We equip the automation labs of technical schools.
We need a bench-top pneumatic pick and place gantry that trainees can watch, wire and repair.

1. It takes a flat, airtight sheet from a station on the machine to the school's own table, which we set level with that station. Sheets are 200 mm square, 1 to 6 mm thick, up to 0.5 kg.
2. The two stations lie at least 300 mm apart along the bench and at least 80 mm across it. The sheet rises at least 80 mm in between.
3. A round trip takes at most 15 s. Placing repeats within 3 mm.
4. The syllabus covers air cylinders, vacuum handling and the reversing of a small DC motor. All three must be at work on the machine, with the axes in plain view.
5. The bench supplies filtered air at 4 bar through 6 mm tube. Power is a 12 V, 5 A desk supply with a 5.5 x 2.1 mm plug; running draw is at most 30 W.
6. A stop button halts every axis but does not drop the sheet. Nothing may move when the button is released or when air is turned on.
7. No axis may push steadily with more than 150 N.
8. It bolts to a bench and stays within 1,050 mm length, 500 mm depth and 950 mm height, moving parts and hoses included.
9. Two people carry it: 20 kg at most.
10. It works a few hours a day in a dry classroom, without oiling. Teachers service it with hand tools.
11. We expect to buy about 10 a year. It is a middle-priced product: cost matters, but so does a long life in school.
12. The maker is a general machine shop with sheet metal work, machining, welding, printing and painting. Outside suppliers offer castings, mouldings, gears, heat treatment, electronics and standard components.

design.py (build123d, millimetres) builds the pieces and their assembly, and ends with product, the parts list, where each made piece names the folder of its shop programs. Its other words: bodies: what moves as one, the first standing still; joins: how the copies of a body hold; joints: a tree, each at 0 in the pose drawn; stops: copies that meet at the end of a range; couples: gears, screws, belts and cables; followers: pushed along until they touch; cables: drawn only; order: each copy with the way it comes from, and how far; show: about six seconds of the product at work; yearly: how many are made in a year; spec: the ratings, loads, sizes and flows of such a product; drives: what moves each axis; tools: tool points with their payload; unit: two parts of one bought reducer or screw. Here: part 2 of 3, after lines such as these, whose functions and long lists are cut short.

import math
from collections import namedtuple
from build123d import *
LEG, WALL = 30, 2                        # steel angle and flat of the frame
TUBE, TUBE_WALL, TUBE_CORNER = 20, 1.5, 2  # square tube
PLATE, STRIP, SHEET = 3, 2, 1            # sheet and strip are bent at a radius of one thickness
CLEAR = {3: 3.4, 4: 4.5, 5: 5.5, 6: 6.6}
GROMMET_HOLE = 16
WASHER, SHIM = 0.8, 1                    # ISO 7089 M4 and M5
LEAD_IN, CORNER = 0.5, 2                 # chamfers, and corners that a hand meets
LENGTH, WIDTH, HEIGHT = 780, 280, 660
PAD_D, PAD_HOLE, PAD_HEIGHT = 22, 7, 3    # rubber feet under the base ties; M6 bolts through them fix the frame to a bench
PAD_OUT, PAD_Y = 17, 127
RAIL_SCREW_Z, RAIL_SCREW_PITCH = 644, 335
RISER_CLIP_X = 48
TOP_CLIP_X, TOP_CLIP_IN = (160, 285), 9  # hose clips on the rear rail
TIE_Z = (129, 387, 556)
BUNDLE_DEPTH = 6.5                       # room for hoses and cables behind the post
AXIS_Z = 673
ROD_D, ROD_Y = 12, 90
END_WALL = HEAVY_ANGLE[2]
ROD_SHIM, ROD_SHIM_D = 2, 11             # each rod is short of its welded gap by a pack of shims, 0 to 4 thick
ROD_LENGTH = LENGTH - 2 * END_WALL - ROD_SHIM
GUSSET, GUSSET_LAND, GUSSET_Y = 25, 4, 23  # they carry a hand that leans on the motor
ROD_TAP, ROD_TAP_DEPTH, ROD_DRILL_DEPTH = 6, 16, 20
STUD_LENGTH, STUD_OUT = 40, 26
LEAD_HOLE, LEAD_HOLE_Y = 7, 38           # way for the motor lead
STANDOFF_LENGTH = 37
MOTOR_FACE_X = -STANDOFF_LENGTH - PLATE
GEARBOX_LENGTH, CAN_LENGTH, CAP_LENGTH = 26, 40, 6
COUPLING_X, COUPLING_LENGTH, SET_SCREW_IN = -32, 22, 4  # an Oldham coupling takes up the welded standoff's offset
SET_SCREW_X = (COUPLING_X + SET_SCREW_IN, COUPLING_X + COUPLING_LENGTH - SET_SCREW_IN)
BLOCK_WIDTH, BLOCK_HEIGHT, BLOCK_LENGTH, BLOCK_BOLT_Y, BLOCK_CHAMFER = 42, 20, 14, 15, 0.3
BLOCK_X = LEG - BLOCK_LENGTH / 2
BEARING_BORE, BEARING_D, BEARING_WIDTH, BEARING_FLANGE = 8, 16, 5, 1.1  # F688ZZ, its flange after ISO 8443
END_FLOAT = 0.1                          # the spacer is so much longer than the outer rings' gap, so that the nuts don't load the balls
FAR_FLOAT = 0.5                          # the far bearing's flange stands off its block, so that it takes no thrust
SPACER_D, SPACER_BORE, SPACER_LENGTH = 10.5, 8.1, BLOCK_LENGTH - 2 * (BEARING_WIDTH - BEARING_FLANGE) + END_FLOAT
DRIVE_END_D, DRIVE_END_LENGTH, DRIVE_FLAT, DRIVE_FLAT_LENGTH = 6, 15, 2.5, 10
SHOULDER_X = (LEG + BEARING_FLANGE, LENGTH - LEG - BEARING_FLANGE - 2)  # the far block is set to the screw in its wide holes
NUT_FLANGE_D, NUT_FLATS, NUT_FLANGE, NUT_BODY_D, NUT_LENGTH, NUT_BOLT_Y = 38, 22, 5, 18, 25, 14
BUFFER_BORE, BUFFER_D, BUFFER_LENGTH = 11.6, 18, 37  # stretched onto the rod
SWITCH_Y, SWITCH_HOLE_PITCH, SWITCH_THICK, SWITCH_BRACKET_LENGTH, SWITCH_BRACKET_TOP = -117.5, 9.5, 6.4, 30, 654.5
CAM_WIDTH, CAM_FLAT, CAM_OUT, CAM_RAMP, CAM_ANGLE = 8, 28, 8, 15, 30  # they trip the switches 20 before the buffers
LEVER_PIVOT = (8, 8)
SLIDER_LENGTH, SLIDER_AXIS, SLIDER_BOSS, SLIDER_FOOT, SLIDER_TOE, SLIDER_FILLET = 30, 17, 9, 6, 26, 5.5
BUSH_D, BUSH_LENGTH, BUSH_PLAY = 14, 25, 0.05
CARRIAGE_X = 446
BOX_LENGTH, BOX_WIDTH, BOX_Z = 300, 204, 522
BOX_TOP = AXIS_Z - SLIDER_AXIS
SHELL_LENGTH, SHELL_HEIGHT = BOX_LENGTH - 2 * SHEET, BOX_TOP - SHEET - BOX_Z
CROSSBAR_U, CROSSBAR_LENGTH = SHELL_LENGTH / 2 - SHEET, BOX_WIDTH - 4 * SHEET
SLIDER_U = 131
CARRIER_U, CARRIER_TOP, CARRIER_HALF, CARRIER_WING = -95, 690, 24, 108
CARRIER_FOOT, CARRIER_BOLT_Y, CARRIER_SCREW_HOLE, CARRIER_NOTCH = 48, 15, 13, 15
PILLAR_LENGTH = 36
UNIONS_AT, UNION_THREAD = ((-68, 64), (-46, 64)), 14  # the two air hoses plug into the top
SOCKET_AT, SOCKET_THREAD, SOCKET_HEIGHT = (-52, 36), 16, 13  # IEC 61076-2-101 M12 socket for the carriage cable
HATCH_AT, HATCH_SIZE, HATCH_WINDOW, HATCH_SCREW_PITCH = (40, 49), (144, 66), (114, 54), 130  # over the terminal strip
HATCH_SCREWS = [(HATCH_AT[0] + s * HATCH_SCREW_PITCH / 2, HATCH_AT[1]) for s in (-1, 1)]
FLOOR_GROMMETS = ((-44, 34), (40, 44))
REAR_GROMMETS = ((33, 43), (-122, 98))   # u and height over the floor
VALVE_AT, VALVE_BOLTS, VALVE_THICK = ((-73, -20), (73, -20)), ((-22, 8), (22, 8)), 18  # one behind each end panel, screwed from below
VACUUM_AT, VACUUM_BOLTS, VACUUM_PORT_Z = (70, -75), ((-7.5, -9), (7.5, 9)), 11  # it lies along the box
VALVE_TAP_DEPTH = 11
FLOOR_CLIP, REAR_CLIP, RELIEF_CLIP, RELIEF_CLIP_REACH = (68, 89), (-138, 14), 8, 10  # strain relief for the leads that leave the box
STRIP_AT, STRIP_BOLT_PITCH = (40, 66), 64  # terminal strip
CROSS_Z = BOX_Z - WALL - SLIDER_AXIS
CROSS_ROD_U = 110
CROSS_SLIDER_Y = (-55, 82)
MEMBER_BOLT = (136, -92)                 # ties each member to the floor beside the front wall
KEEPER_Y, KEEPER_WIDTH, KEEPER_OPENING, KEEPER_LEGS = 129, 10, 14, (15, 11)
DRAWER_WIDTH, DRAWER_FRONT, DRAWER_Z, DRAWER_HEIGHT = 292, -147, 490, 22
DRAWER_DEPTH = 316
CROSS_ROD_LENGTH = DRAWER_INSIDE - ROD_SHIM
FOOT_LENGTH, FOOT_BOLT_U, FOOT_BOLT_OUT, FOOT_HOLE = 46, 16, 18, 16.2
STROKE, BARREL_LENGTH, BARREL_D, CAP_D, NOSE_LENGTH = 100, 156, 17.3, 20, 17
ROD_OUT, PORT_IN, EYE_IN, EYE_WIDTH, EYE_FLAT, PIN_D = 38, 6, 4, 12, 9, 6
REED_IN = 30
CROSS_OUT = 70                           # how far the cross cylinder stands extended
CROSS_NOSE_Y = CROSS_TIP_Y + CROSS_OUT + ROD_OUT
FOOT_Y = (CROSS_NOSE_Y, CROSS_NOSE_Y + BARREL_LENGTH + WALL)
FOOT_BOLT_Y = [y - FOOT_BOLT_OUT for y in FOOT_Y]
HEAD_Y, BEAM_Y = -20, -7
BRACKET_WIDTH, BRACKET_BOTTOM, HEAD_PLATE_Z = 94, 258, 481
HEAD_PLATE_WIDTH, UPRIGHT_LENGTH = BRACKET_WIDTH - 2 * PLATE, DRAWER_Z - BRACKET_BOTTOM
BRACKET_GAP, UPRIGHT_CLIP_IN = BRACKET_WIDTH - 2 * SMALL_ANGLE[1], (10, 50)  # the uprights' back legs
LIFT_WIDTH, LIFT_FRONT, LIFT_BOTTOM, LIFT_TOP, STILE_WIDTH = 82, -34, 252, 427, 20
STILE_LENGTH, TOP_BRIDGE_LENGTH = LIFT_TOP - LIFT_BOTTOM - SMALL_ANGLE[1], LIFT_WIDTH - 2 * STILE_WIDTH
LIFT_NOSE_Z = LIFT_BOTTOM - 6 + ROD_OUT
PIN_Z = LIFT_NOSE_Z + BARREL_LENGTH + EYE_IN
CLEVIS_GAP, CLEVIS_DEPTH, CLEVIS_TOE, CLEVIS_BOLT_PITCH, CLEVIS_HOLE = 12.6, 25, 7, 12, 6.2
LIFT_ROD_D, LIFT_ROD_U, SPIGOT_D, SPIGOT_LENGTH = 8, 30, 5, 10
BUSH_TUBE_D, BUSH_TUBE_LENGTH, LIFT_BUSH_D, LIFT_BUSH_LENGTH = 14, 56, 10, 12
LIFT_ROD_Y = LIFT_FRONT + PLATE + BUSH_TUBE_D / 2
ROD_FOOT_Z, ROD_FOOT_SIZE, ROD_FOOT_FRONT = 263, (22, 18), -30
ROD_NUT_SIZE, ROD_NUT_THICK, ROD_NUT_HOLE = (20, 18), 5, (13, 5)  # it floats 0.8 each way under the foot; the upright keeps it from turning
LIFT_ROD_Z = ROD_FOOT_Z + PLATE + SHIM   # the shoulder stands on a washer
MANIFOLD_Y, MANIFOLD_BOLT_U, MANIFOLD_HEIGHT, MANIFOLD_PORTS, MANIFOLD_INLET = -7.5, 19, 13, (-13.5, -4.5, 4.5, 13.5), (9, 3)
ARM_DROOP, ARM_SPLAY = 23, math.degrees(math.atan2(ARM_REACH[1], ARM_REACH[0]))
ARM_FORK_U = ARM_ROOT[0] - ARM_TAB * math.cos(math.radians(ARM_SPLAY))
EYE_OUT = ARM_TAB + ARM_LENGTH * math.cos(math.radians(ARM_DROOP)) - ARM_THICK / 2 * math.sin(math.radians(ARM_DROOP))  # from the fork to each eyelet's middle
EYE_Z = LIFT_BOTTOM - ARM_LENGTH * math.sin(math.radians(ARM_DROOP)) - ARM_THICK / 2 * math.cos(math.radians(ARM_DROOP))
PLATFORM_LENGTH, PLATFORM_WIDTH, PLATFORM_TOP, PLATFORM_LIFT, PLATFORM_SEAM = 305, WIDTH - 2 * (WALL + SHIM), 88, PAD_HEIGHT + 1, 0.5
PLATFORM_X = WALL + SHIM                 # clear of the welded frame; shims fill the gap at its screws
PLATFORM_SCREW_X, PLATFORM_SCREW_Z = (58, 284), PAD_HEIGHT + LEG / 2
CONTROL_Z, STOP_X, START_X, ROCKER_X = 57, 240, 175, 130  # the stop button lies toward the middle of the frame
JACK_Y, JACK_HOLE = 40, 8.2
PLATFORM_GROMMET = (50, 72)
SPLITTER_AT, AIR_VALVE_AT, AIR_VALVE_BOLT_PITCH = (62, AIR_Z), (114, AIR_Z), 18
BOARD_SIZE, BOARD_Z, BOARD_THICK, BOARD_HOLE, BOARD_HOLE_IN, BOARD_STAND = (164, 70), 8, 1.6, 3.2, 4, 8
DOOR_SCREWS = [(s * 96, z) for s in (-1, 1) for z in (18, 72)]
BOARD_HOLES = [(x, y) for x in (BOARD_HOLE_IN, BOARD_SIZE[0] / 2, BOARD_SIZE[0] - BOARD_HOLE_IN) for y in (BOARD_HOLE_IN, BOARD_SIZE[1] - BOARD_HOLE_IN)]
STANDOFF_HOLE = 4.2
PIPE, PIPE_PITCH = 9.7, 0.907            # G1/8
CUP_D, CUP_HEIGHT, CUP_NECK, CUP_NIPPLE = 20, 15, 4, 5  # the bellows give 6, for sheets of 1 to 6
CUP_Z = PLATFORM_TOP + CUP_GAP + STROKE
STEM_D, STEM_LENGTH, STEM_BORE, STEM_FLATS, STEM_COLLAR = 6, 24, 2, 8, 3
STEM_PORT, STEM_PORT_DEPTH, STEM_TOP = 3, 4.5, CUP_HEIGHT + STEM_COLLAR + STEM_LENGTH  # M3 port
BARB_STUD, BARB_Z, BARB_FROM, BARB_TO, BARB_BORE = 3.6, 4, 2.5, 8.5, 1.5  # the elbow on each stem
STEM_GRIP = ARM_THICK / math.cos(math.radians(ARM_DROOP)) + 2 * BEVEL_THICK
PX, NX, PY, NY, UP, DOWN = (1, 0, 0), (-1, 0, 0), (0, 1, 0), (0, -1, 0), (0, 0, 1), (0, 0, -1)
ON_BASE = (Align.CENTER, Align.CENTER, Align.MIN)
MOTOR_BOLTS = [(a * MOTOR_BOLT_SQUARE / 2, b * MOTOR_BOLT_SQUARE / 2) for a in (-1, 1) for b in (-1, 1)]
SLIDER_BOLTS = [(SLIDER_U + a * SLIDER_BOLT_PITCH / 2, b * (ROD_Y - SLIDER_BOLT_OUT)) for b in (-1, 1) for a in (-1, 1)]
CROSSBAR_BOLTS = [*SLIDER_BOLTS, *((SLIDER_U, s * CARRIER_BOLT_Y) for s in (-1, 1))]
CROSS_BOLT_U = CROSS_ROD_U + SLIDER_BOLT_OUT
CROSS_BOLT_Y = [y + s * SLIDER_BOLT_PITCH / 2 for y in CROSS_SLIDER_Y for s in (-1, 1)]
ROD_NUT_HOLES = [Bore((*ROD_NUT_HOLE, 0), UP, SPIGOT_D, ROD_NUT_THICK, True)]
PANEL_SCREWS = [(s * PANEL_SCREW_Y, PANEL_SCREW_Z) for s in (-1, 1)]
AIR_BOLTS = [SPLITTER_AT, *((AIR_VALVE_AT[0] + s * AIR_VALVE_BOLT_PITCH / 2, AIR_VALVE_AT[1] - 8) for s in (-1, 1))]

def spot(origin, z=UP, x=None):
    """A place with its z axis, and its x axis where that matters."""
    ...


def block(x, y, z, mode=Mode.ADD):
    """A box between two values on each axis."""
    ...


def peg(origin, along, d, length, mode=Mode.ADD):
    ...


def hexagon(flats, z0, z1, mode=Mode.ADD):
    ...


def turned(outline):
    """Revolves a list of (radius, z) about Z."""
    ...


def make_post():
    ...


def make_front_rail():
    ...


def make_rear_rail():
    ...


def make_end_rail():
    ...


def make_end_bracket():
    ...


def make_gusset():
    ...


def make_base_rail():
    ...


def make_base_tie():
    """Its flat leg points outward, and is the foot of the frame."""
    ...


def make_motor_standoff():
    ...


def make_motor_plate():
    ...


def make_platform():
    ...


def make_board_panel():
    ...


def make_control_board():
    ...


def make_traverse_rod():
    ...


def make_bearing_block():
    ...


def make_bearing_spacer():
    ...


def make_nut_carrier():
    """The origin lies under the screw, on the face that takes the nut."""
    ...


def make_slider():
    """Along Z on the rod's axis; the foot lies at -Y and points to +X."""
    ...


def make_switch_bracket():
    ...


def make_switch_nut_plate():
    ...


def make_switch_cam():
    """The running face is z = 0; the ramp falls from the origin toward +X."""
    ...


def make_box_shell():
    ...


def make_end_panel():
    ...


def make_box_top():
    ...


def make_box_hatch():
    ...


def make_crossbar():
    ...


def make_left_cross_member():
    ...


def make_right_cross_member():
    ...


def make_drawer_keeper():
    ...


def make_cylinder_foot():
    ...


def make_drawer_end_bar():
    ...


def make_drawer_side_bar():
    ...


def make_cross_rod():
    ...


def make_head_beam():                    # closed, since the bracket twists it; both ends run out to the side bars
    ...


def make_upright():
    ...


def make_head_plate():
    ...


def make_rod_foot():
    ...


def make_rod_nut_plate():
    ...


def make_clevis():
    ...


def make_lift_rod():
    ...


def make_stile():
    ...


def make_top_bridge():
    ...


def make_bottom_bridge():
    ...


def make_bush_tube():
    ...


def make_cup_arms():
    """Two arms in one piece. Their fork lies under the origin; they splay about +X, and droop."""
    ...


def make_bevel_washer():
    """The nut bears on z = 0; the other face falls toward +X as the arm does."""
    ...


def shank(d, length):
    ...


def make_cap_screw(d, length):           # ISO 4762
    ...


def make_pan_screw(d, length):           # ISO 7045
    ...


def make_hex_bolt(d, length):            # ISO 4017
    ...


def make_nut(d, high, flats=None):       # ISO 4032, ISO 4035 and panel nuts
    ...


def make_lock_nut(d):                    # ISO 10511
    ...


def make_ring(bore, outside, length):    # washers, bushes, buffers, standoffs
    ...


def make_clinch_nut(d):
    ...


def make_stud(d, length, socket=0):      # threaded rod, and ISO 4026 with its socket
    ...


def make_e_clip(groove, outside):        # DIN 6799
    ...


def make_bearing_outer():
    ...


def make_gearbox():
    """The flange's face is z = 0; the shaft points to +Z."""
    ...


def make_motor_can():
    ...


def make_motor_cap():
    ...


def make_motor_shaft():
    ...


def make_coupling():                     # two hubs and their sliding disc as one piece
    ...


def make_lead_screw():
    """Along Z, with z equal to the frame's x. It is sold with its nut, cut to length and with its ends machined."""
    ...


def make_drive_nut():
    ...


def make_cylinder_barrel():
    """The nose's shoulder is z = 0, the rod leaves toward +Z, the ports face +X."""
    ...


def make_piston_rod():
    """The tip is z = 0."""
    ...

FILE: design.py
def make_clevis_pin():
    reach = CLEVIS_GAP + 2 * STRIP + 0.3
    with BuildPart() as pin:
        turned([(0, -2), (5, -2), (5, 0), (3, 0), (3, reach), (2.5, reach), (2.5, reach + 0.75), (3, reach + 0.75), (3, reach + 2.5), (2.5, reach + 3), (0, reach + 3)])
    return pin.part


def make_flow_control():
    """M5 stud toward -Z, 4 mm socket toward +X."""
    with BuildPart() as fitting:
        peg((0, 0, 0), DOWN, 5, 4)
        hexagon(8, 0, 3)
        turned([(0, 3), (4.8, 3), (4.8, 17), (2.5, 17), (2.5, 19), (3.5, 19), (3.5, 23), (0, 23)])
        peg((0, 0, 11), PX, 9, 19)
        peg((19, 0, 11), NX, 4, 11, Mode.SUBTRACT)
        peg((9, 0, 11), NX, 2, 10, Mode.SUBTRACT)
        peg((0, 0, -4), UP, 2, 16, Mode.SUBTRACT)
    return fitting.part


def make_reed_switch():
    with BuildPart() as switch:
        block((0, BARREL_D / 2 + 6), (-3.5, 3.5), (-11, 11))
        peg((0, 0, -11), UP, BARREL_D, 22, Mode.SUBTRACT)
        peg((0, 0, -3), UP, BARREL_D + 0.8, 6, Mode.SUBTRACT)  # slot for its band
    return switch.part


def make_limit_switch():
    with BuildPart() as switch:
        block((-10, 10), (-3, 7), (-SWITCH_THICK / 2, SWITCH_THICK / 2))
        for x in (-8, 0, 8):
            block((x - 0.3, x + 0.3), (-7, -3), (-1.5, 1.5))
        for s in (-1, 1):
            peg((s * SWITCH_HOLE_PITCH / 2, 0, -SWITCH_THICK / 2), UP, 2.35, SWITCH_THICK, Mode.SUBTRACT)
    return switch.part


def make_switch_lever():
    with BuildPart() as lever:
        with BuildSketch():
            Polygon((8, 7.8), (8, 8.2), (-7, 14.9), (-7, 14.5), align=None)
            with Locations(LEVER_PIVOT):
                Circle(1)
            with Locations((-7, 16.9)):
                Circle(2.4)
        extrude(amount=1.6, both=True)
    return lever.part


def make_spool_valve():
    """Lying on its side: working ports at +Y, supply and exhausts at -Y, a pilot and its coil at each end."""
    mid = VALVE_THICK / 2
    with BuildPart() as valve:
        block((-28, 28), (-13.5, 13.5), (0, VALVE_THICK))
        for s in (-1, 1):
            block((s * 28, s * 40), (-12, 12), (0.5, VALVE_THICK - 0.5))
            block((s * 40, s * 66), (-11, 26), (0.5, VALVE_THICK - 0.5))
            peg((s * 66, 0, mid), (s, 0, 0), 12, 4)
        peg((-24, 0, mid), PX, 7, 48, Mode.SUBTRACT)
        for x, s in ((-8, 1), (8, 1), (-14, -1), (0, -1), (14, -1)):
            peg((x, s * 13.5, mid), (0, -s, 0), PIPE, 8, Mode.SUBTRACT)
            peg((x, 0, mid), (0, s, 0), 4, 6, Mode.SUBTRACT)
        for x, y in VALVE_BOLTS:
            peg((x, y, 0), UP, 4, VALVE_TAP_DEPTH, Mode.SUBTRACT)
    return valve.part


def make_vacuum_valve():
    with BuildPart() as valve:
        block((-11, 11), (-15, 15), (0, 20))
        block((-11, 11), (-14, 14), (20, 50))
        peg((0, 0, 50), UP, 14, 6)
        peg((0, -15, VACUUM_PORT_Z), PY, 2.5, 30, Mode.SUBTRACT)
        for s in (-1, 1):
            peg((0, s * 15, VACUUM_PORT_Z), (0, -s, 0), PIPE, 8, Mode.SUBTRACT)
        for x, y in VACUUM_BOLTS:
            peg((x, y, 0), UP, 4, VALVE_TAP_DEPTH, Mode.SUBTRACT)
    return valve.part


def pipe_end(high=5):
    peg((0, 0, 0), DOWN, PIPE, 6)
    hexagon(12, 0, high)


def make_straight_fitting():
    with BuildPart() as fitting:
        pipe_end(7)
        peg((0, 0, 7), UP, 10, 9)
        peg((0, 0, -6), UP, 3, 22, Mode.SUBTRACT)
        peg((0, 0, 16), DOWN, 4, 11, Mode.SUBTRACT)
    return fitting.part


def make_angled_fitting(*ways):
    """An elbow or a branch tee for 6 mm tube."""
    with BuildPart() as fitting:
        pipe_end()
        peg((0, 0, 5), UP, 10, 19)
        for way in ways:
            peg((0, 0, 18), way, 11, 19)
        peg((0, 0, -6), UP, 4, 26, Mode.SUBTRACT)
        for way in ways:
            peg((0, 0, 18), way, 3.5, 19, Mode.SUBTRACT)
            peg((19 * way[0], 0, 18), (-way[0], 0, 0), 6, 12, Mode.SUBTRACT)
    return fitting.part


def make_bulkhead_union():
    """The panel's face is z = 0; it takes 6 mm tube at both ends."""
    with BuildPart() as union:
        hexagon(17, 0, 4)
        turned([(0, -18), (6, -18), (6, -14), (UNION_THREAD / 2, -14), (UNION_THREAD / 2, 0), (6, 0), (6, 14), (0, 14)])
        peg((0, 0, -18), UP, 4, 32, Mode.SUBTRACT)
        for z, way in ((-18, UP), (14, DOWN)):
            peg((0, 0, z), way, 6, 12, Mode.SUBTRACT)
    return union.part


def make_silencer():
    with BuildPart() as silencer:
        pipe_end(4)
        peg((0, 0, 4), UP, 9, 3)
        peg((0, 0, -6), UP, 5, 11, Mode.SUBTRACT)
    return silencer.part


def make_ejector():
    with BuildPart() as ejector:
        pipe_end()
        peg((0, 0, 5), UP, 13, 37)
        for z, d, length in ((-6, 4, 14), (8, 0.7, 4), (12, 3, 30)):  # inlet, nozzle, suction
            peg((0, 0, z), UP, d, length, Mode.SUBTRACT)
        peg((0, 0, 42), DOWN, 4, 12, Mode.SUBTRACT)
        peg((-7, 0, 16), PX, 3, 14, Mode.SUBTRACT)
    return ejector.part


def make_vacuum_manifold():
    """It stands on z = 0: the inlet on top, four outlets at +Y."""
    mid, top = MANIFOLD_HEIGHT / 2, MANIFOLD_HEIGHT + 8
    with BuildPart() as manifold:
        block((-22, 22), (-3, 11), (0, MANIFOLD_HEIGHT))
        peg((*MANIFOLD_INLET, 0), UP, 9, top)
        peg((*MANIFOLD_INLET, top), DOWN, 4, 10, Mode.SUBTRACT)
        peg((*MANIFOLD_INLET, top), DOWN, 2, top - mid, Mode.SUBTRACT)
        block((-16, 16), (-1, 1.5), (mid - 2.5, mid + 2.5), Mode.SUBTRACT)  # the gallery behind the ports
        peg((MANIFOLD_INLET[0], 0, mid), PY, 2.5, 4.5, Mode.SUBTRACT)
        for u in MANIFOLD_PORTS:
            peg((u, 11, mid), NY, 4, 10, Mode.SUBTRACT)
        for s in (-1, 1):
            peg((s * MANIFOLD_BOLT_U, 0, 0), UP, CLEAR[3], MANIFOLD_HEIGHT, Mode.SUBTRACT)
    return manifold.part


def make_suction_cup():
    """The lip is z = 0; the neck is stretched over the stem's nipple."""
    lip, bore, neck = CUP_D / 2, CUP_NIPPLE / 2 - 0.3, CUP_HEIGHT - CUP_NECK
    with BuildPart() as cup:
        turned([(lip - 1, 0), (lip, 0), (lip, 0.4), (6.2, 4), (9.5, 7), (9.5, 8), (5, neck + 0.5), (5, CUP_HEIGHT),
                (bore, CUP_HEIGHT), (bore, neck), (4.2, neck), (8.5, 7.5), (5, 4.3), (5, 3.8)])
    return cup.part


def make_cup_stem():
    """Its cup's lip is z = 0."""
    full, nipple, neck, c = STEM_D / 2, CUP_NIPPLE / 2, CUP_HEIGHT - CUP_NECK, LEAD_IN
    with BuildPart() as stem:
        turned([(0, neck - 1.5), (nipple, neck - 1.5), (nipple + 1, neck), (nipple, neck), (nipple, CUP_HEIGHT),
                (full, CUP_HEIGHT), (full, STEM_TOP - c), (full - c, STEM_TOP), (0, STEM_TOP)])
        hexagon(STEM_FLATS, CUP_HEIGHT, CUP_HEIGHT + STEM_COLLAR)
        peg((0, 0, 0), UP, STEM_BORE, STEM_TOP, Mode.SUBTRACT)
        peg((0, 0, STEM_TOP), DOWN, STEM_PORT, STEM_PORT_DEPTH, Mode.SUBTRACT)
    return stem.part


def make_barbed_elbow():
    """M3 stud toward -Z, barb for 4 x 2.5 tube toward +X."""
    with BuildPart() as elbow:
        shank(STEM_PORT, BARB_STUD)
        Box(2 * BARB_FROM, 2 * BARB_FROM, BARB_Z + BARB_FROM, align=ON_BASE)
        peg((0, 0, BARB_Z), PX, 2.5, BARB_TO)
        with Locations(spot((BARB_TO, 0, BARB_Z), NX)):
            Cone(1.25, 1.65, 3, align=ON_BASE)
        peg((0, 0, -BARB_STUD), UP, BARB_BORE, BARB_STUD + BARB_Z + 1, Mode.SUBTRACT)
        peg((0, 0, BARB_Z), PX, BARB_BORE, BARB_TO, Mode.SUBTRACT)
    return elbow.part


def make_air_splitter():
    """Lying on z = 0: the inlet at +X, two outlets at -X."""
    with BuildPart() as splitter:
        block((-6, 6), (-12, 12), (0, 12))
        peg((6, 0, 6), PX, 11.6, 16)
        peg((22, 0, 6), NX, 6, 12, Mode.SUBTRACT)
        peg((10, 0, 6), NX, 3, 6, Mode.SUBTRACT)
        peg((4, -7.5, 6), PY, 3, 15, Mode.SUBTRACT)
        for s in (-1, 1):
            peg((-6, s * 6, 6), NX, 11.6, 12)
            peg((-18, s * 6, 6), PX, 6, 12, Mode.SUBTRACT)
            peg((-6, s * 6, 6), PX, 2.5, 10, Mode.SUBTRACT)
        peg((0, 0, 0), UP, 3.3, 12, Mode.SUBTRACT)
    return splitter.part


def make_shut_off_valve():
    """Lying on z = 0: the air runs along X, the knob stands at +Y."""
    with BuildPart() as valve:
        block((-13, 13), (-12, 10), (0, 12))
        peg((-24, 0, 6), PX, 11.6, 48)
        peg((0, 10, 6), PY, 11, 6)
        block((-11, 11), (16, 25), (3.5, 8.5))
        peg((-24, 0, 6), PX, 4, 48, Mode.SUBTRACT)
        for s in (-1, 1):
            peg((s * 24, 0, 6), (-s, 0, 0), 6, 12, Mode.SUBTRACT)
            peg((s * AIR_VALVE_BOLT_PITCH / 2, -8, 0), UP, 3.3, 12, Mode.SUBTRACT)
    return valve.part


def make_terminal_strip():
    with BuildPart() as strip:
        block((-47, 47), (-8, 8), (0, 12))
        for k in range(12):
            peg((8 * k - 44, -8, 5), PY, 3, 16, Mode.SUBTRACT)
        for s in (-1, 1):
            peg((s * STRIP_BOLT_PITCH / 2, 0, 0), UP, 3.2, 12, Mode.SUBTRACT)
    return strip.part


def make_carriage_socket():
    """The panel's face is z = 0."""
    with BuildPart() as socket:
        hexagon(18, 0, 3)
        peg((0, 0, 0), DOWN, SOCKET_THREAD, 10)
        peg((0, 0, 3), UP, 12, SOCKET_HEIGHT - 3)
        peg((0, 0, SOCKET_HEIGHT), DOWN, 8.3, 8, Mode.SUBTRACT)
    return socket.part


def make_carriage_plug():
    """The socket's rim meets it at z = 0; the cable leaves toward +Z."""
    with BuildPart() as plug:
        turned([(0, -7), (4.1, -7), (4.1, 0), (6, 0), (6, -8), (7.5, -8), (7.5, 4), (6.5, 4), (6.5, 20), (4.5, 23), (4, 29), (0, 29)])
    return plug.part


def make_grommet(hole=GROMMET_HOLE, thick=SHEET):
    """The groove takes the sheet between z = 0 and its thickness."""
    bore, neck, rim = hole / 2 - 1.5, hole / 2, hole / 2 + 2.5
    with BuildPart() as grommet:
        turned([(bore, -2), (rim - 1, -2), (rim, 0), (neck, 0), (neck, thick), (rim, thick), (rim - 1, thick + 2), (bore, thick + 2)])
    return grommet.part


def make_p_clip(bore, reach):
    """The tab lies on z = 0 round the origin; the loop runs along X, at -Y."""
    outer = bore / 2 + 1
    with BuildPart() as clip:
        peg((-5, -reach, outer), PX, 2 * outer, 10)
        block((-5, 5), (-reach, 5.5), (0, 2))
        peg((-5, -reach, outer), PX, bore, 10, Mode.SUBTRACT)
        peg((0, 0, 0), UP, 5.3, 2, Mode.SUBTRACT)
    return clip.part


def make_cable_tie():
    """Round the rear post, whose heel is the origin, and the bundle behind it."""
    loop = [(0, 0), (0, -LEG), (WALL, -LEG), (LEG, -WALL), (LEG, 0), (LEG - 2, BUNDLE_DEPTH), (2, BUNDLE_DEPTH)]
    with BuildPart() as tie:
        with BuildSketch():
            Polygon(*loop, align=None)
            offset(amount=1)
            Polygon(*loop, align=None, mode=Mode.SUBTRACT)
        extrude(amount=2, both=True)
        block((18, 24), (BUNDLE_DEPTH, BUNDLE_DEPTH + 5), (-3, 3))
    return tie.part


def make_pillar():
    with BuildPart() as pillar:
        hexagon(7, 0, PILLAR_LENGTH)
        shank(4, 12)
    return pillar.part


def make_panel_button(barrel, bezel, head, high):
    """The panel's face is z = 0; the contacts lie behind it."""
    with BuildPart() as button:
        peg((0, 0, high - 9), UP, head, 9)
        fillet(button.edges().sort_by(Axis.Z)[-1], head / 8)
        peg((0, 0, 0), UP, bezel, 3)
        peg((0, 0, 0), UP, 0.7 * barrel, high - 1)
        peg((0, 0, 0), DOWN, barrel, 14)
        peg((0, 0, -14), DOWN, barrel - 3, 14)
        for s in (-1, 1):
            block((s * 3.6, s * 4.4), (-1.5, 1.5), (-34, -28))
    return button.part


def make_rocker_switch():
    with BuildPart() as switch:
        block((-10.5, 10.5), (-7.5, 7.5), (0, 2))
        block((-9.5, 9.5), (-6.35, 6.35), (-11, 0))
        for s in (-1, 1):
            block((s * 3.1, s * 3.9), (-2.4, 2.4), (-17, -11))
        with BuildSketch(Plane.XZ):
            Polygon((-8.3, 2), (8.3, 2), (8.3, 5), (0, 3.1), (-8.3, 3), align=None)
        extrude(amount=5, both=True)
    return switch.part


def make_supply_jack():
    with BuildPart() as jack:
        turned([(0, -13), (3.25, -13), (3.25, -8), (4, -8), (4, 0), (5, 0), (5, 2), (2.85, 2), (2.85, -7.5), (1, -7.5), (1, 0), (0, 0)])
    return jack.part


# ================================================================ places
def on(u, y, z):
    """A point given from the carriage's middle."""
    return (CARRIAGE_X + u, y, z)


SIDES = (-1, 1)
ENDS = ((0, 1), (LENGTH, -1))            # the x of each end, and the way inward
FLOOR_Z, REAR_Y, PANEL_Y = BOX_Z + SHEET, BOX_WIDTH / 2, PLATFORM_WIDTH / 2
CROSS_ROD_Y = (DRAWER_FRONT + PLATE, DRAWER_FRONT + DRAWER_DEPTH - PLATE)
LIMIT_X = [LENGTH / 2 + s * RAIL_SCREW_PITCH for s in SIDES]
LIMIT_Z = SWITCH_BRACKET_TOP - PLATE - SWITCH_THICK / 2
NUT_X = CARRIAGE_X + CARRIER_U + PLATE
DOOR_X = PLATFORM_X + PLATFORM_LENGTH
SPACER_X = SHOULDER_X[0] - BEARING_WIDTH - SPACER_LENGTH
limit_places = [spot((x, SWITCH_Y, LIMIT_Z), (0, 0, -s), (-s, 0, 0)) for x, s in zip(LIMIT_X, SIDES)]
motor_place = spot((MOTOR_FACE_X, 0, AXIS_Z), PX)
bearing_places = [spot((x, 0, AXIS_Z), way) for x, way in ((LEG - BLOCK_LENGTH - END_FLOAT, PX), (LEG, NX), (LENGTH - LEG - FAR_FLOAT, PX))]
slider_places = [*(spot(on(a * SLIDER_U + b * SLIDER_LENGTH / 2, b * ROD_Y, AXIS_Z), (-b, 0, 0), (0, -b, 0)) for b in SIDES for a in SIDES),
                 *(spot(on(a * CROSS_ROD_U, y - a * SLIDER_LENGTH / 2, CROSS_Z), (0, a, 0), (a, 0, 0)) for a in SIDES for y in CROSS_SLIDER_Y)]
cylinder_places = [spot(on(0, CROSS_NOSE_Y, CROSS_Z), NY, NX), spot(on(0, HEAD_Y, LIFT_NOSE_Z), DOWN, NY)]
flow_places = [place * spot((CAP_D / 2, 0, z), PX, way) for place, ways in zip(cylinder_places, ((DOWN, UP), (DOWN, DOWN)))
               for z, way in zip((-PORT_IN, PORT_IN - BARREL_LENGTH), ways)]
reed_places = [place * spot((0, 0, z), UP, NX) for place in cylinder_places for z in (-REED_IN, REED_IN - BARREL_LENGTH)]
valve_places = [Location(on(u, y, FLOOR_Z)) for u, y in VALVE_AT]
vacuum_place = spot(on(*VACUUM_AT, FLOOR_Z), UP, PY)
manifold_place = Location(on(0, MANIFOLD_Y, LIFT_BOTTOM + PLATE))
arm_places = [spot(on(s * ARM_FORK_U, HEAD_Y, LIFT_BOTTOM), UP, (s, 0, 0)) for s in SIDES]
eye_places = [place * Rotation(0, 0, a * b * ARM_SPLAY) * Location((EYE_OUT, 0, EYE_Z - LIFT_BOTTOM))
              for b in SIDES for a, place in zip(SIDES, arm_places)]  # the front pair, then the rear pair; x points away from the fork
cup_places = [place * Location((0, 0, CUP_Z - EYE_Z)) for place in eye_places]
barb_places = [place * spot((0, 0, STEM_TOP), UP, NX) for place in cup_places]

relief_places = [(spot(on(REAR_CLIP[0], REAR_Y, BOX_Z + REAR_CLIP[1]), PY, DOWN), SHEET), (spot(on(*FLOOR_CLIP, BOX_Z), DOWN, PY), SHEET),
                 (spot(on(BRACKET_WIDTH / 2 - UPRIGHT_CLIP_IN[0], BEAM_Y, DRAWER_Z - UPRIGHT_CLIP_IN[1]), PY, UP), PLATE)]  # each with its wall
board_place = spot((DOOR_X + SHEET - BOARD_STAND, BOARD_SIZE[0] / 2, BOARD_Z), NX, NY)
clip_places = [spot((RISER_CLIP_X, WIDTH / 2, RAIL_SCREW_Z), PY, UP), *(spot((x, WIDTH / 2 - TOP_CLIP_IN, HEIGHT)) for x in TOP_CLIP_X)]
lead_clip_place = spot((LENGTH / 2, WALL - WIDTH / 2, RAIL_SCREW_Z), PY)
top_bolts = [(s * u, y) for s in SIDES for u, y in CROSSBAR_BOLTS]
pillar_bolt = (-SLIDER_BOLTS[-1][0], SLIDER_BOLTS[-1][1])
traverse_bolts = [(s * u, y) for s in SIDES for u, y in SLIDER_BOLTS if (s * u, y) != pillar_bolt]
cross_bolts = [(s * CROSS_BOLT_U, y) for s in SIDES for y in CROSS_BOLT_Y]
foot_bolts = [(s * FOOT_BOLT_U, y) for y in FOOT_BOLT_Y for s in SIDES]
valve_bolts = [(u + a, y + b) for u, y in VALVE_AT for a, b in VALVE_BOLTS]
strip_bolts = [(STRIP_AT[0] + s * STRIP_BOLT_PITCH / 2, STRIP_AT[1]) for s in SIDES]
block_bolts = [(x + w * BLOCK_X, s * BLOCK_BOLT_Y) for x, w in ENDS for s in SIDES]

if __name__ == "__main__":
    post, end_rail, end_bracket, base_rail, base_tie = make_post(), make_end_rail(), make_end_bracket(), make_base_rail(), make_base_tie()
    traverse_rod, cross_rod, lift_rod, slider, bearing_block = make_traverse_rod(), make_cross_rod(), make_lift_rod(), make_slider(), make_bearing_block()
    switch_bracket, crossbar, end_panel, foot = make_switch_bracket(), make_crossbar(), make_end_panel(), make_cylinder_foot()
    end_bar, side_bar, upright, rod_foot = make_drawer_end_bar(), make_drawer_side_bar(), make_upright(), make_rod_foot()
    stile, bush_tube, arms, cam, nut_plate = make_stile(), make_bush_tube(), make_cup_arms(), make_switch_cam(), make_switch_nut_plate()
    m2x12, (m3x5, m3x6, m3x16, m3x20) = make_cap_screw(2, 12), (make_cap_screw(3, length) for length in (5, 6, 16, 20))
    m4x10, m4x12, m4x16, m4x35 = (make_cap_screw(4, length) for length in (10, 12, 16, 35))
    pan_m4, (pan_m5x6, pan_m5x8, pan_m5) = make_pan_screw(4, 6), (make_pan_screw(5, length) for length in (6, 8, 12))
    bolt_m6, stud, set_screw, shim = make_hex_bolt(6, 16), make_stud(6, STUD_LENGTH), make_stud(3, 5, 1.5), make_ring(5.3, 10, SHIM)
    lock_m3, lock_m4, lock_m5, clinch_m4, clinch_m5 = make_lock_nut(3), make_lock_nut(4), make_lock_nut(5), make_clinch_nut(4), make_clinch_nut(5)
    nut_m6, thin_m6, thin_m8, nose_nut, washer = make_nut(6, 5.2), make_nut(6, 3), make_nut(8, 4), make_nut(16, 6, 22), make_ring(4.3, 9, WASHER)
    bush, lift_bush = make_ring(ROD_D + BUSH_PLAY, BUSH_D, BUSH_LENGTH), make_ring(LIFT_ROD_D + BUSH_PLAY, LIFT_BUSH_D, LIFT_BUSH_LENGTH)
    buffer, standoff = make_ring(BUFFER_BORE, BUFFER_D, BUFFER_LENGTH), make_ring(3, STANDOFF_HOLE, BOARD_STAND)
    outer_ring, inner_ring = make_bearing_outer(), make_ring(BEARING_BORE, 10.6, BEARING_WIDTH)
    barrel, piston_rod, flow_control, reed = make_cylinder_barrel(), make_piston_rod(), make_flow_control(), make_reed_switch()
    valve, straight, elbow, silencer = make_spool_valve(), make_straight_fitting(), make_angled_fitting(PX), make_silencer()
    limit_switch, lever, grommet, hose_clip, tie = make_limit_switch(), make_switch_lever(), make_grommet(), make_p_clip(13, 13), make_cable_tie()
    band, port_z, lead_clip = make_ring(BARREL_D, BARREL_D + 0.8, 6), VALVE_THICK / 2, make_p_clip(5, 9)
    pad, rod_shim, rod_nut, union = make_ring(PAD_HOLE, PAD_D, PAD_HEIGHT), make_ring(6.4, ROD_SHIM_D, ROD_SHIM), make_rod_nut_plate(), make_bulkhead_union()
    cup, cup_stem, bevel_washer, barbed_elbow = make_suction_cup(), make_cup_stem(), make_bevel_washer(), make_barbed_elbow()
    assembly = Compound(children=[
        *[spot((x, y, PAD_HEIGHT), z, UP) * post for x, y, z in ((0, -WIDTH / 2, PY), (LENGTH, -WIDTH / 2, NX), (LENGTH, WIDTH / 2, NY), (0, WIDTH / 2, PX))],  # Post
        spot((LENGTH / 2, -WIDTH / 2, HEIGHT), DOWN, NX) * make_front_rail(),  # Front rail-1
        spot((LENGTH / 2, WIDTH / 2, HEIGHT), DOWN, PX) * make_rear_rail(),  # Rear rail-1
        *[spot((x, 0, HEIGHT), DOWN, (0, w, 0)) * end_rail for x, w in ENDS],  # End rail
        *[spot((x, 0, HEIGHT), UP, (0, -w, 0)) * end_bracket for x, w in ENDS],  # End bracket
        *[Location((LEG, y, PAD_HEIGHT)) * base_rail for y in (-WIDTH / 2, WIDTH / 2 - WALL)],  # Base rail
        *[spot((x, 0, PAD_HEIGHT), UP, (0, w, 0)) * base_tie for x, w in ENDS],  # Base tie
        *[Location((x - w * PAD_OUT, s * PAD_Y, 0)) * pad for x, w in ENDS for s in SIDES],  # Rubber foot
        Location((-STANDOFF_LENGTH, 0, AXIS_Z)) * make_motor_standoff(),  # Motor standoff-1
        motor_place * make_motor_plate(),  # Motor plate-1
        *[spot((END_WALL, y, HEIGHT + END_WALL), NY) * make_gusset() for y in (-GUSSET_Y, GUSSET_Y + PLATE)],  # Gusset

        Location((PLATFORM_X, 0, 0)) * make_platform(),  # Platform-1
        *[spot((PLATFORM_X + x, s * (PANEL_Y - SHEET), PLATFORM_SCREW_Z), (0, -s, 0)) * clinch_m5 for s in SIDES for x in PLATFORM_SCREW_X],  # Platform nut
        *[spot((PLATFORM_X + x, s * WIDTH / 2, PLATFORM_SCREW_Z), (0, s, 0)) * pan_m5x8 for s in SIDES for x in PLATFORM_SCREW_X],  # Platform screw
        *[spot((PLATFORM_X + x, s * PANEL_Y, PLATFORM_SCREW_Z), (0, s, 0)) * shim for s in SIDES for x in PLATFORM_SCREW_X],  # Platform shim
        spot((DOOR_X, 0, 0), PX) * make_board_panel(),  # Board panel-1
        *[spot((DOOR_X - SHEET, y, z), NX) * clinch_m5 for y, z in DOOR_SCREWS],  # Board panel nut
        *[spot((DOOR_X + SHEET, y, z), PX) * pan_m5x6 for y, z in DOOR_SCREWS],  # Board panel screw
        board_place * make_control_board(),  # Control board-1
        *[board_place * Location((x, y, -BOARD_STAND)) * standoff for x, y in BOARD_HOLES],  # Board standoff
        *[board_place * Location((x, y, BOARD_THICK)) * m3x6 for x, y in BOARD_HOLES],  # Board screw
        spot((PLATFORM_X + STOP_X, -PANEL_Y, CONTROL_Z), NY) * make_panel_button(22, 29, 38, 26),  # Emergency stop button-1
        spot((PLATFORM_X + STOP_X, SHEET - PANEL_Y, CONTROL_Z), PY) * make_nut(22, 5, 27),  # Stop button nut-1
        spot((PLATFORM_X + START_X, -PANEL_Y, CONTROL_Z), NY) * make_panel_button(16, 19, 14, 10),  # Start button-1
        spot((PLATFORM_X + START_X, SHEET - PANEL_Y, CONTROL_Z), PY) * make_nut(16, 4, 19),  # Start button nut-1
        spot((PLATFORM_X + ROCKER_X, -PANEL_Y, CONTROL_Z), NY) * make_rocker_switch(),  # Power switch-1
        spot((PLATFORM_X, JACK_Y, CONTROL_Z), NX) * make_supply_jack(),  # Supply jack-1
        spot((PLATFORM_X + SHEET, JACK_Y, CONTROL_Z), PX) * thin_m8,  # Jack nut-1
        spot((PLATFORM_X + SPLITTER_AT[0], PANEL_Y, SPLITTER_AT[1]), PY) * make_air_splitter(),  # Air splitter-1
        spot((PLATFORM_X + AIR_VALVE_AT[0], PANEL_Y, AIR_VALVE_AT[1]), PY, NX) * make_shut_off_valve(),  # Shut-off valve-1
        *[spot((PLATFORM_X + x, PANEL_Y + 12, z), PY) * m3x20 for x, z in AIR_BOLTS],  # Inlet screw
        *[spot((PLATFORM_X + x, PANEL_Y - SHEET, z), NY) * lock_m3 for x, z in AIR_BOLTS],  # Inlet nut
        spot((PLATFORM_X + PLATFORM_GROMMET[0], PANEL_Y, PLATFORM_GROMMET[1]), NY) * grommet,  # Grommet-1

        *[spot((END_WALL, s * ROD_Y, AXIS_Z), PX) * traverse_rod for s in SIDES],  # Traverse rod
        *[spot((-STUD_OUT, s * ROD_Y, AXIS_Z), NX) * stud for s in SIDES],  # Rod stud
        *[spot((0, s * ROD_Y, AXIS_Z), NX) * nut_m6 for s in SIDES],  # Stud nut
        *[spot((LENGTH, s * ROD_Y, AXIS_Z), PX) * bolt_m6 for s in SIDES],  # Rod bolt
        *[spot((LENGTH - END_WALL, s * ROD_Y, AXIS_Z), NX) * rod_shim for s in SIDES],  # Rod shim
        *[spot((x + w * END_WALL, s * ROD_Y, AXIS_Z), (w, 0, 0)) * buffer for s in SIDES for x, w in ENDS],  # Buffer
        *[spot((x, 0, AXIS_Z), PX) * bearing_block for x in (LEG - BLOCK_LENGTH, LENGTH - LEG)],  # Bearing block
        *[Location((x, y, HEIGHT + END_WALL + BLOCK_HEIGHT)) * m4x35 for x, y in block_bolts],  # Block screw
        *[spot((x, y, HEIGHT - WALL), DOWN) * washer for x, y in block_bolts],  # Block washer
        *[spot((x, y, HEIGHT - WALL - WASHER), DOWN) * lock_m4 for x, y in block_bolts],  # Block nut
        *[place * outer_ring for place in bearing_places],  # Bearing outer ring
        *[place * Location((0, 0, -BEARING_FLANGE)) * inner_ring for place in bearing_places],  # Bearing inner ring
        spot((0, 0, AXIS_Z), PX) * make_lead_screw(),  # Lead screw-1
        spot((SPACER_X, 0, AXIS_Z), PX) * make_bearing_spacer(),  # Bearing spacer-1
        *[spot((SPACER_X - BEARING_WIDTH - 4 * k, 0, AXIS_Z), NX) * thin_m8 for k in (0, 1)],  # Bearing lock nut
        spot((COUPLING_X, 0, AXIS_Z), PX) * make_coupling(),  # Coupling-1
        *[Location((x, 0, AXIS_Z + DRIVE_FLAT + 5)) * set_screw for x in SET_SCREW_X],  # Set screw
        motor_place * make_gearbox(),  # Gearbox-1
        motor_place * make_motor_shaft(),  # Motor shaft-1
        motor_place * Location((0, 0, -GEARBOX_LENGTH)) * make_motor_can(),  # Motor-1
        motor_place * Location((0, 0, -GEARBOX_LENGTH - CAN_LENGTH)) * make_motor_cap(),  # Motor cap-1
        *[motor_place * spot((a, b, -PLATE), DOWN) * m3x6 for a, b in MOTOR_BOLTS],  # Motor screw

        *[spot((x, WALL - WIDTH / 2, SWITCH_BRACKET_TOP), DOWN, NX) * switch_bracket for x in LIMIT_X],  # Switch bracket
        *[place * limit_switch for place in limit_places],  # Limit switch
        *[place * lever for place in limit_places],  # Switch lever
        *[spot((x + s * SWITCH_HOLE_PITCH / 2, SWITCH_Y, LIMIT_Z - SWITCH_THICK / 2), DOWN) * m2x12 for x in LIMIT_X for s in SIDES],  # Switch screw
        *[Location((x, SWITCH_Y, SWITCH_BRACKET_TOP)) * nut_plate for x in LIMIT_X],  # Switch nut plate
        *[spot((x, WALL + PLATE - WIDTH / 2, RAIL_SCREW_Z), PY) * lock_m5 for x in LIMIT_X],  # Switch bracket nut
        *[spot((LENGTH / 2 + k * RAIL_SCREW_PITCH, -WIDTH / 2, RAIL_SCREW_Z), NY) * pan_m5 for k in (-1, 1, 0)],  # Rail screw
        lead_clip_place * lead_clip,  # Lead clip-1
        spot((0, LEAD_HOLE_Y, AXIS_Z), PX) * make_grommet(LEAD_HOLE, END_WALL),  # Motor lead grommet-1
        *[place * hose_clip for place in clip_places],  # Hose clip
        *[place * Location((0, 0, 2)) * pan_m5 for place in clip_places],  # Clip screw
        clip_places[0] * spot((0, 0, -WALL), DOWN) * lock_m5,  # Riser clip nut-1
        *[place * spot((0, 0, -WALL), DOWN) * lock_m5 for place in clip_places[1:]],  # Clip nut
        lead_clip_place * Location((0, 0, 2)) * lock_m5,  # Clip nut-3
        *[Location((0, WIDTH / 2, z)) * tie for z in TIE_Z],  # Cable tie

        Location(on(0, 0, BOX_Z)) * make_box_shell(),  # Box shell-1
        *[spot(on(s * (BOX_LENGTH / 2 + CAM_OUT), -REAR_Y - STRIP, LIMIT_Z), NY, (s, 0, 0)) * cam for s in SIDES],  # Switch cam
        *[spot(on(s * CROSSBAR_U, 0, BOX_TOP - SHEET), DOWN, (0, -s, 0)) * crossbar for s in SIDES],  # Crossbar
        *[spot(on(u, y, BOX_TOP - SHEET - WALL), DOWN) * clinch_m4 for u, y in top_bolts],  # Crossbar nut
        *[spot(on(s * CROSSBAR_U, y, BOX_Z + z), (-s, 0, 0)) * clinch_m5 for s in SIDES for y, z in PANEL_SCREWS],  # Panel nut
        *[spot(on(s * SHELL_LENGTH / 2, 0, BOX_Z), (s, 0, 0), (0, s, 0)) * end_panel for s in SIDES],  # End panel
        *[spot(on(s * BOX_LENGTH / 2, y, BOX_Z + z), (s, 0, 0)) * pan_m5x6 for s in SIDES for y, z in PANEL_SCREWS],  # Panel screw
        Location(on(0, 0, BOX_TOP - SHEET)) * make_box_top(),  # Box top-1
        *[Location(on(SLIDER_U, s * CARRIER_BOLT_Y, BOX_TOP)) * pan_m4 for s in SIDES],  # Top screw with thread lock
        Location(on(*HATCH_AT, BOX_TOP)) * make_box_hatch(),  # Box hatch-1
        *[spot(on(u, y, BOX_TOP - SHEET), DOWN) * clinch_m4 for u, y in HATCH_SCREWS],  # Hatch nut
        *[Location(on(u, y, BOX_TOP + SHEET)) * pan_m4 for u, y in HATCH_SCREWS],  # Hatch screw with thread lock
        *[Location(on(u, y, BOX_TOP)) * union for u, y in UNIONS_AT],  # Bulkhead union
        *[spot(on(u, y, BOX_TOP - SHEET), DOWN) * make_nut(UNION_THREAD, 4, 17) for u, y in UNIONS_AT],  # Union nut
        Location(on(*SOCKET_AT, BOX_TOP)) * make_carriage_socket(),  # Carriage socket-1
        spot(on(*SOCKET_AT, BOX_TOP - SHEET), DOWN) * make_nut(SOCKET_THREAD, 3, 19),  # Socket nut-1
        Location(on(*SOCKET_AT, BOX_TOP + SOCKET_HEIGHT)) * make_carriage_plug(),  # Carriage plug-1
        *[place * slider for place in slider_places],  # Slider
        *[place * Location((0, 0, (SLIDER_LENGTH - BUSH_LENGTH) / 2)) * bush for place in slider_places],  # Slider bush
        *[Location(on(u, y, BOX_TOP + SLIDER_FOOT)) * m4x12 for u, y in traverse_bolts],  # Slider screw
        Location(on(*pillar_bolt, BOX_TOP + SLIDER_FOOT)) * make_pillar(),  # Hose pillar-1
        Location((NUT_X, 0, BOX_TOP)) * make_nut_carrier(),  # Nut carrier-1
        *[Location(on(-SLIDER_U, s * CARRIER_BOLT_Y, BOX_TOP + PLATE)) * washer for s in SIDES],  # Carrier washer
        *[Location(on(-SLIDER_U, s * CARRIER_BOLT_Y, BOX_TOP + PLATE + WASHER)) * m4x10 for s in SIDES],  # Carrier screw
        spot((NUT_X, 0, AXIS_Z), PX) * make_drive_nut(),  # Drive nut-1
        *[spot((x, s * NUT_BOLT_Y, AXIS_Z), way) * washer for x, way in ((NUT_X + NUT_FLANGE, PX), (NUT_X - PLATE, NX)) for s in SIDES],  # Drive nut washer
        *[spot((NUT_X + NUT_FLANGE + WASHER, s * NUT_BOLT_Y, AXIS_Z), PX) * m4x16 for s in SIDES],  # Drive nut screw with thread lock
        *[spot((NUT_X - PLATE - WASHER, s * NUT_BOLT_Y, AXIS_Z), NX) * lock_m4 for s in SIDES],  # Carrier nut
        *[Location(on(u, y, BOX_Z)) * grommet for u, y in FLOOR_GROMMETS],  # Grommet
        *[spot(on(u, REAR_Y, BOX_Z + z), NY) * grommet for u, z in REAR_GROMMETS],  # Grommet

        *[place * valve for place in valve_places],  # Solenoid valve
        *[place * spot((x, 13.5, port_z), PY) * straight for place in valve_places for x in (-8, 8)],  # Straight fitting
        *[place * spot((x, -13.5, port_z), NY) * silencer for place in valve_places for x in (-14, 14)],  # Silencer
        valve_places[0] * spot((0, -13.5, port_z), NY) * make_angled_fitting(PX, NX),  # Tee fitting-1
        valve_places[1] * spot((0, -13.5, port_z), NY, NX) * elbow,  # Elbow fitting-1
        vacuum_place * spot((0, -15, VACUUM_PORT_Z), NY, UP) * elbow,  # Elbow fitting-2
        *[spot(on(u, y, BOX_Z), DOWN) * m4x10 for u, y in valve_bolts],  # Valve screw
        vacuum_place * make_vacuum_valve(),  # Vacuum valve-1
        *[vacuum_place * spot((a, b, -SHEET), DOWN) * m4x10 for a, b in VACUUM_BOLTS],  # Vacuum valve screw
        vacuum_place * spot((0, 15, VACUUM_PORT_Z), PY) * make_ejector(),  # Ejector-1
        Location(on(*STRIP_AT, FLOOR_Z)) * make_terminal_strip(),  # Terminal strip-1
        *[Location(on(u, y, FLOOR_Z + 12)) * m3x20 for u, y in strip_bolts],  # Strip screw
        *[spot(on(u, y, BOX_Z), DOWN) * lock_m3 for u, y in strip_bolts],  # Strip nut

        spot(on(-BOX_LENGTH / 2, 0, BOX_Z), DOWN, PY) * make_left_cross_member(),  # Left cross member-1
        spot(on(BOX_LENGTH / 2, 0, BOX_Z), DOWN, NY) * make_right_cross_member(),  # Right cross member-1
        *[spot(on(u, y, BOX_Z - WALL - SLIDER_FOOT), DOWN) * m4x16 for u, y in cross_bolts],  # Cross slider screw
        *[Location(on(u, y, FLOOR_Z)) * lock_m4 for u, y in cross_bolts],  # Cross slider nut
        Location(on(KEEPER_OPENING / 2 + STRIP - BOX_LENGTH / 2, KEEPER_Y, BOX_Z - LEG - KEEPER_LEGS[0])) * make_drawer_keeper(),  # Drawer keeper-1
        *[spot(on(s * MEMBER_BOLT[0], MEMBER_BOLT[1], BOX_Z - WALL), DOWN) * m4x10 for s in SIDES],  # Member screw
        *[Location(on(s * MEMBER_BOLT[0], MEMBER_BOLT[1], FLOOR_Z)) * lock_m4 for s in SIDES],  # Member nut
        *[spot(on(0, y, BOX_Z), DOWN) * foot for y in FOOT_Y],  # Cylinder foot
        *[spot(on(u, y, BOX_Z - WALL), DOWN) * washer for u, y in foot_bolts],  # Foot washer
        *[spot(on(u, y, BOX_Z - WALL - WASHER), DOWN) * m4x10 for u, y in foot_bolts],  # Foot screw
        *[Location(on(u, y, FLOOR_Z)) * lock_m4 for u, y in foot_bolts],  # Foot nut
        *[spot(at, way) * nose_nut for at, way in ((on(0, FOOT_Y[0] - WALL, CROSS_Z), NY), (on(0, FOOT_Y[1], CROSS_Z), PY))],  # Cylinder nut
        *[place * barrel for place in cylinder_places],  # Cylinder barrel
        *[place * Location((0, 0, ROD_OUT + out)) * piston_rod for place, out in zip(cylinder_places, (CROSS_OUT, 0))],  # Piston rod
        *[place * flow_control for place in flow_places],  # Flow control
        *[place * reed for place in reed_places],  # Reed switch
        *[place * Location((0, 0, -3)) * band for place in reed_places],  # Reed band
        *[spot(at, way) * thin_m6 for at, way in ((on(0, CROSS_ROD_Y[0], CROSS_Z), PY), (on(0, HEAD_Y, LIFT_BOTTOM + PLATE), UP))],  # Rod jam nut
        *[spot(at, way) * nut_m6 for at, way in ((on(0, DRAWER_FRONT, CROSS_Z), NY), (on(0, HEAD_Y, LIFT_BOTTOM), DOWN))],  # Rod end nut

        *[spot(on(0, y, DRAWER_Z), (0, s, 0), (-s, 0, 0)) * end_bar for y, s in zip(CROSS_ROD_Y, SIDES)],  # Drawer end bar
        *[spot(on(s * (DRAWER_WIDTH / 2 - PLATE), sum(CROSS_ROD_Y) / 2, DRAWER_Z), (s, 0, 0), (0, s, 0)) * side_bar for s in SIDES],  # Drawer side bar
        *[spot(on(s * CROSS_ROD_U, CROSS_ROD_Y[0], CROSS_Z), PY) * cross_rod for s in SIDES],  # Cross rod
        *[spot(on(a * CROSS_ROD_U, y + s * PLATE, CROSS_Z), (0, s, 0)) * bolt_m6 for y, s in zip(CROSS_ROD_Y, SIDES) for a in SIDES],  # Cross rod bolt with thread lock
        *[spot(on(s * CROSS_ROD_U, CROSS_ROD_Y[1], CROSS_Z), NY) * rod_shim for s in SIDES],  # Rod shim
        Location(on(0, BEAM_Y + TUBE / 2, DRAWER_Z - TUBE / 2)) * make_head_beam(),  # Head beam-1
        *[spot(on(s * BRACKET_WIDTH / 2, BEAM_Y, BRACKET_BOTTOM + UPRIGHT_LENGTH / 2), (-s, 0, 0), (0, 0, -s)) * upright for s in SIDES],  # Upright
        Location(on(0, BEAM_Y, HEAD_PLATE_Z)) * make_head_plate(),  # Head plate-1
        *[spot(on(s * HEAD_PLATE_WIDTH / 2, ROD_FOOT_FRONT, ROD_FOOT_Z + PLATE * (s > 0)), (0, 0, -s), (-s, 0, 0)) * rod_foot for s in SIDES],  # Rod foot
        spot(on(0, HEAD_Y, HEAD_PLATE_Z), DOWN) * make_clevis(),  # Clevis-1
        *[spot(on(0, HEAD_Y + s * CLEVIS_BOLT_PITCH / 2, HEAD_PLATE_Z - STRIP), DOWN) * m3x5 for s in SIDES],  # Clevis screw
        spot(on(-CLEVIS_GAP / 2 - STRIP, HEAD_Y, PIN_Z), PX) * make_clevis_pin(),  # Clevis pin-1
        spot(on(CLEVIS_GAP / 2 + STRIP + 0.32, HEAD_Y, PIN_Z), PX) * make_e_clip(5, 11),  # Pin clip-1
        *[Location(on(s * LIFT_ROD_U, LIFT_ROD_Y, LIFT_ROD_Z)) * lift_rod for s in SIDES],  # Lift rod
        *[Location(on(s * LIFT_ROD_U, LIFT_ROD_Y, LIFT_ROD_Z - SHIM)) * shim for s in SIDES],  # Lift rod washer
        *[spot(on(s * (LIFT_ROD_U + ROD_NUT_HOLE[0]), LIFT_ROD_Y - ROD_NUT_HOLE[1], ROD_FOOT_Z - ROD_NUT_THICK * (s < 0)), (0, 0, -s), (-s, 0, 0)) * rod_nut for s in SIDES],  # Rod nut plate
        relief_places[0][0] * lead_clip,  # Lead clip-2
        *[place * make_p_clip(RELIEF_CLIP, RELIEF_CLIP_REACH) for place, _ in relief_places[1:]],  # Relief clip
        *[place * Location((0, 0, 2)) * pan_m5 for place, _ in relief_places],  # Relief screw
        *[place * spot((0, 0, -wall), DOWN) * lock_m5 for place, wall in relief_places],  # Relief nut

        *[spot(on(u, LIFT_FRONT, LIFT_TOP - STILE_LENGTH), NX, UP) * stile for u in (STILE_WIDTH - LIFT_WIDTH / 2, LIFT_WIDTH / 2)],  # Stile
        Location(on(STILE_WIDTH - LIFT_WIDTH / 2, LIFT_FRONT, LIFT_TOP - STILE_WIDTH)) * make_top_bridge(),  # Top bridge-1
        Location(on(0, LIFT_FRONT, LIFT_BOTTOM)) * make_bottom_bridge(),  # Bottom bridge-1
        *[spot(on(s * LIFT_ROD_U, LIFT_ROD_Y, LIFT_TOP), DOWN) * bush_tube for s in SIDES],  # Bush tube
        *[spot(on(s * LIFT_ROD_U, LIFT_ROD_Y, LIFT_TOP - z), DOWN) * lift_bush for s in SIDES for z in (1, BUSH_TUBE_LENGTH - LIFT_BUSH_LENGTH - 1)],  # Lift bush
        *[place * arms for place in arm_places],  # Cup arms
        manifold_place * make_vacuum_manifold(),  # Vacuum manifold-1
        *[manifold_place * Location((s * MANIFOLD_BOLT_U, 0, MANIFOLD_HEIGHT)) * m3x16 for s in SIDES],  # Manifold screw
        *[place * cup for place in cup_places],  # Suction cup
        *[place * cup_stem for place in cup_places],  # Cup stem

        *[place * spot((0, 0, s * STEM_GRIP / 2), (0, 0, -s), (-s, 0, 0)) * bevel_washer for s in SIDES for place in eye_places],  # Bevel washer
        *[place * spot((0, 0, s * STEM_GRIP / 2), (0, 0, s)) * thin_m6 for s in SIDES for place in eye_places],  # Stem nut
        *[place * barbed_elbow for place in barb_places],  # Barbed elbow
    ])


# ================================================================ product
YELLOW, DARK = "#d9960f paint", "blackened steel"


def copies(name, first, last=None):
    """Name-1 to Name-first, or Name-first to Name-last."""
    return [f"{name}-{k}" for k in (range(first, last + 1) if last else range(1, first + 1))]


def thread(male, d, pitch, start, end):
    return {"male": male, "d": d, "pitch": pitch, "from": list(start), "to": list(end)}


def tapped(holes):
    pitch = {2: 0.4, 3: 0.5, 4: 0.7, 5: 0.8}
    return [thread(False, h.d, pitch[h.d], h.at, Vector(h.at) + Vector(h.along) * h.depth) for h in holes if h.tapped]


def rod_threads(length):
    return [thread(False, ROD_TAP, 1, (0, 0, a), (0, 0, b)) for a, b in ((0, ROD_TAP_DEPTH), (length, length - ROD_TAP_DEPTH))]


def made(name, material="mild steel S235", finish=YELLOW, **more):
    return {name: {"folder": name.lower().replace(" ", "_"), "material": material, "finish": finish, **more}}


def bought(names, what, **more):
    return {name: {"bought": what, **more} for name in names.split(", ")}


def put(names, way=None, travel=30, **more):
    names = [names] if isinstance(names, str) else names
    return {"put": names, **({"from": list(way), "travel": travel} if way else {}), **more}


def group(name, *steps):
    return {"group": name, "steps": list(steps)}


def path(*moves):
    return {"path": [list(move) for move in moves]}


GEARMOTOR = "brushed DC gear motor 33 mm, 12 V 12 W, 24:1, 300 rpm, 0.2 N m"
CYLINDER = "pneumatic cylinder, double acting, bore 16 x stroke 100, magnetic piston"
SCREW_SET = "lead screw set 12 x 18 lead, six starts, rolled, 772 long with machined ends, dry-running flanged PPS nut, 750 N"
BEARING = "flanged ball bearing F688ZZ 8 x 16 x 5"
LIMIT = "micro switch with roller lever, normally closed, 5 A"  # free at 19.3 from its holes, trips at 14.5; the cams press it to 13.5
REED = "cylinder reed switch 12 V 100 mA with band clip"
CUP_SET = "bellows suction cup 20 mm, NBR, 1.5 folds, stroke 6, on a hollow stem M6 x 24 with M3 port"
PIPE_STUD = [thread(True, PIPE, PIPE_PITCH, (0, 0, 0), (0, 0, -6))]
pieces = {
    **made("Post"), **made("Front rail"), **made("Rear rail"), **made("End rail"), **made("End bracket"), **made("Base rail"), **made("Base tie"),
    **made("Gusset"), **made("Motor standoff"), **made("Motor plate"), **made("Platform", "steel DC01"), **made("Control board", "FR4", "green plastic"),
    **made("Traverse rod", "hardened shaft steel", "polished steel", threads=rod_threads(ROD_LENGTH)),
    **made("Cross rod", "hardened shaft steel", "polished steel", threads=rod_threads(CROSS_ROD_LENGTH)),
    **made("Lift rod", "hardened shaft steel", "polished steel", threads=[thread(True, SPIGOT_D, 0.8, (0, 0, -SPIGOT_LENGTH), (0, 0, -1.5))]),
    **made("Rod nut plate", finish=DARK, threads=tapped(ROD_NUT_HOLES)), **made("Bearing spacer", finish=DARK),
    **made("Board panel", "steel DC01"), **made("Box hatch", "steel DC01"),
    **made("Bearing block", "aluminium 6061-T6", "anodised aluminium"), **made("Slider", "aluminium 6061-T6", "#b09a5a anodised aluminium"),
    **made("Nut carrier"), **made("Switch bracket"), **made("Switch nut plate", finish=DARK), **made("Switch cam"),
    **made("Box shell", "steel DC01"), **made("End panel", "steel DC01"), **made("Box top", "steel DC01"),
    **made("Crossbar"), **made("Left cross member"), **made("Right cross member"), **made("Drawer keeper"), **made("Cylinder foot"),
    **made("Drawer end bar"), **made("Drawer side bar"), **made("Head beam"), **made("Upright"), **made("Head plate"), **made("Rod foot"),
    **made("Clevis", finish=DARK), **made("Stile"), **made("Top bridge"), **made("Bottom bridge"), **made("Bush tube"), **made("Cup arms"),
    **made("Bevel washer", finish=DARK),

    **bought("Gearbox", GEARMOTOR, finish="#a39b78 paint", material="steel", grams=130),
    **bought("Motor", GEARMOTOR, finish="#74787a paint", material="steel", grams=140),
    **bought("Motor cap", GEARMOTOR, finish="black plastic", material="PA6-GF30", grams=10),
    **bought("Motor shaft", GEARMOTOR, finish="steel", material="steel", grams=18),
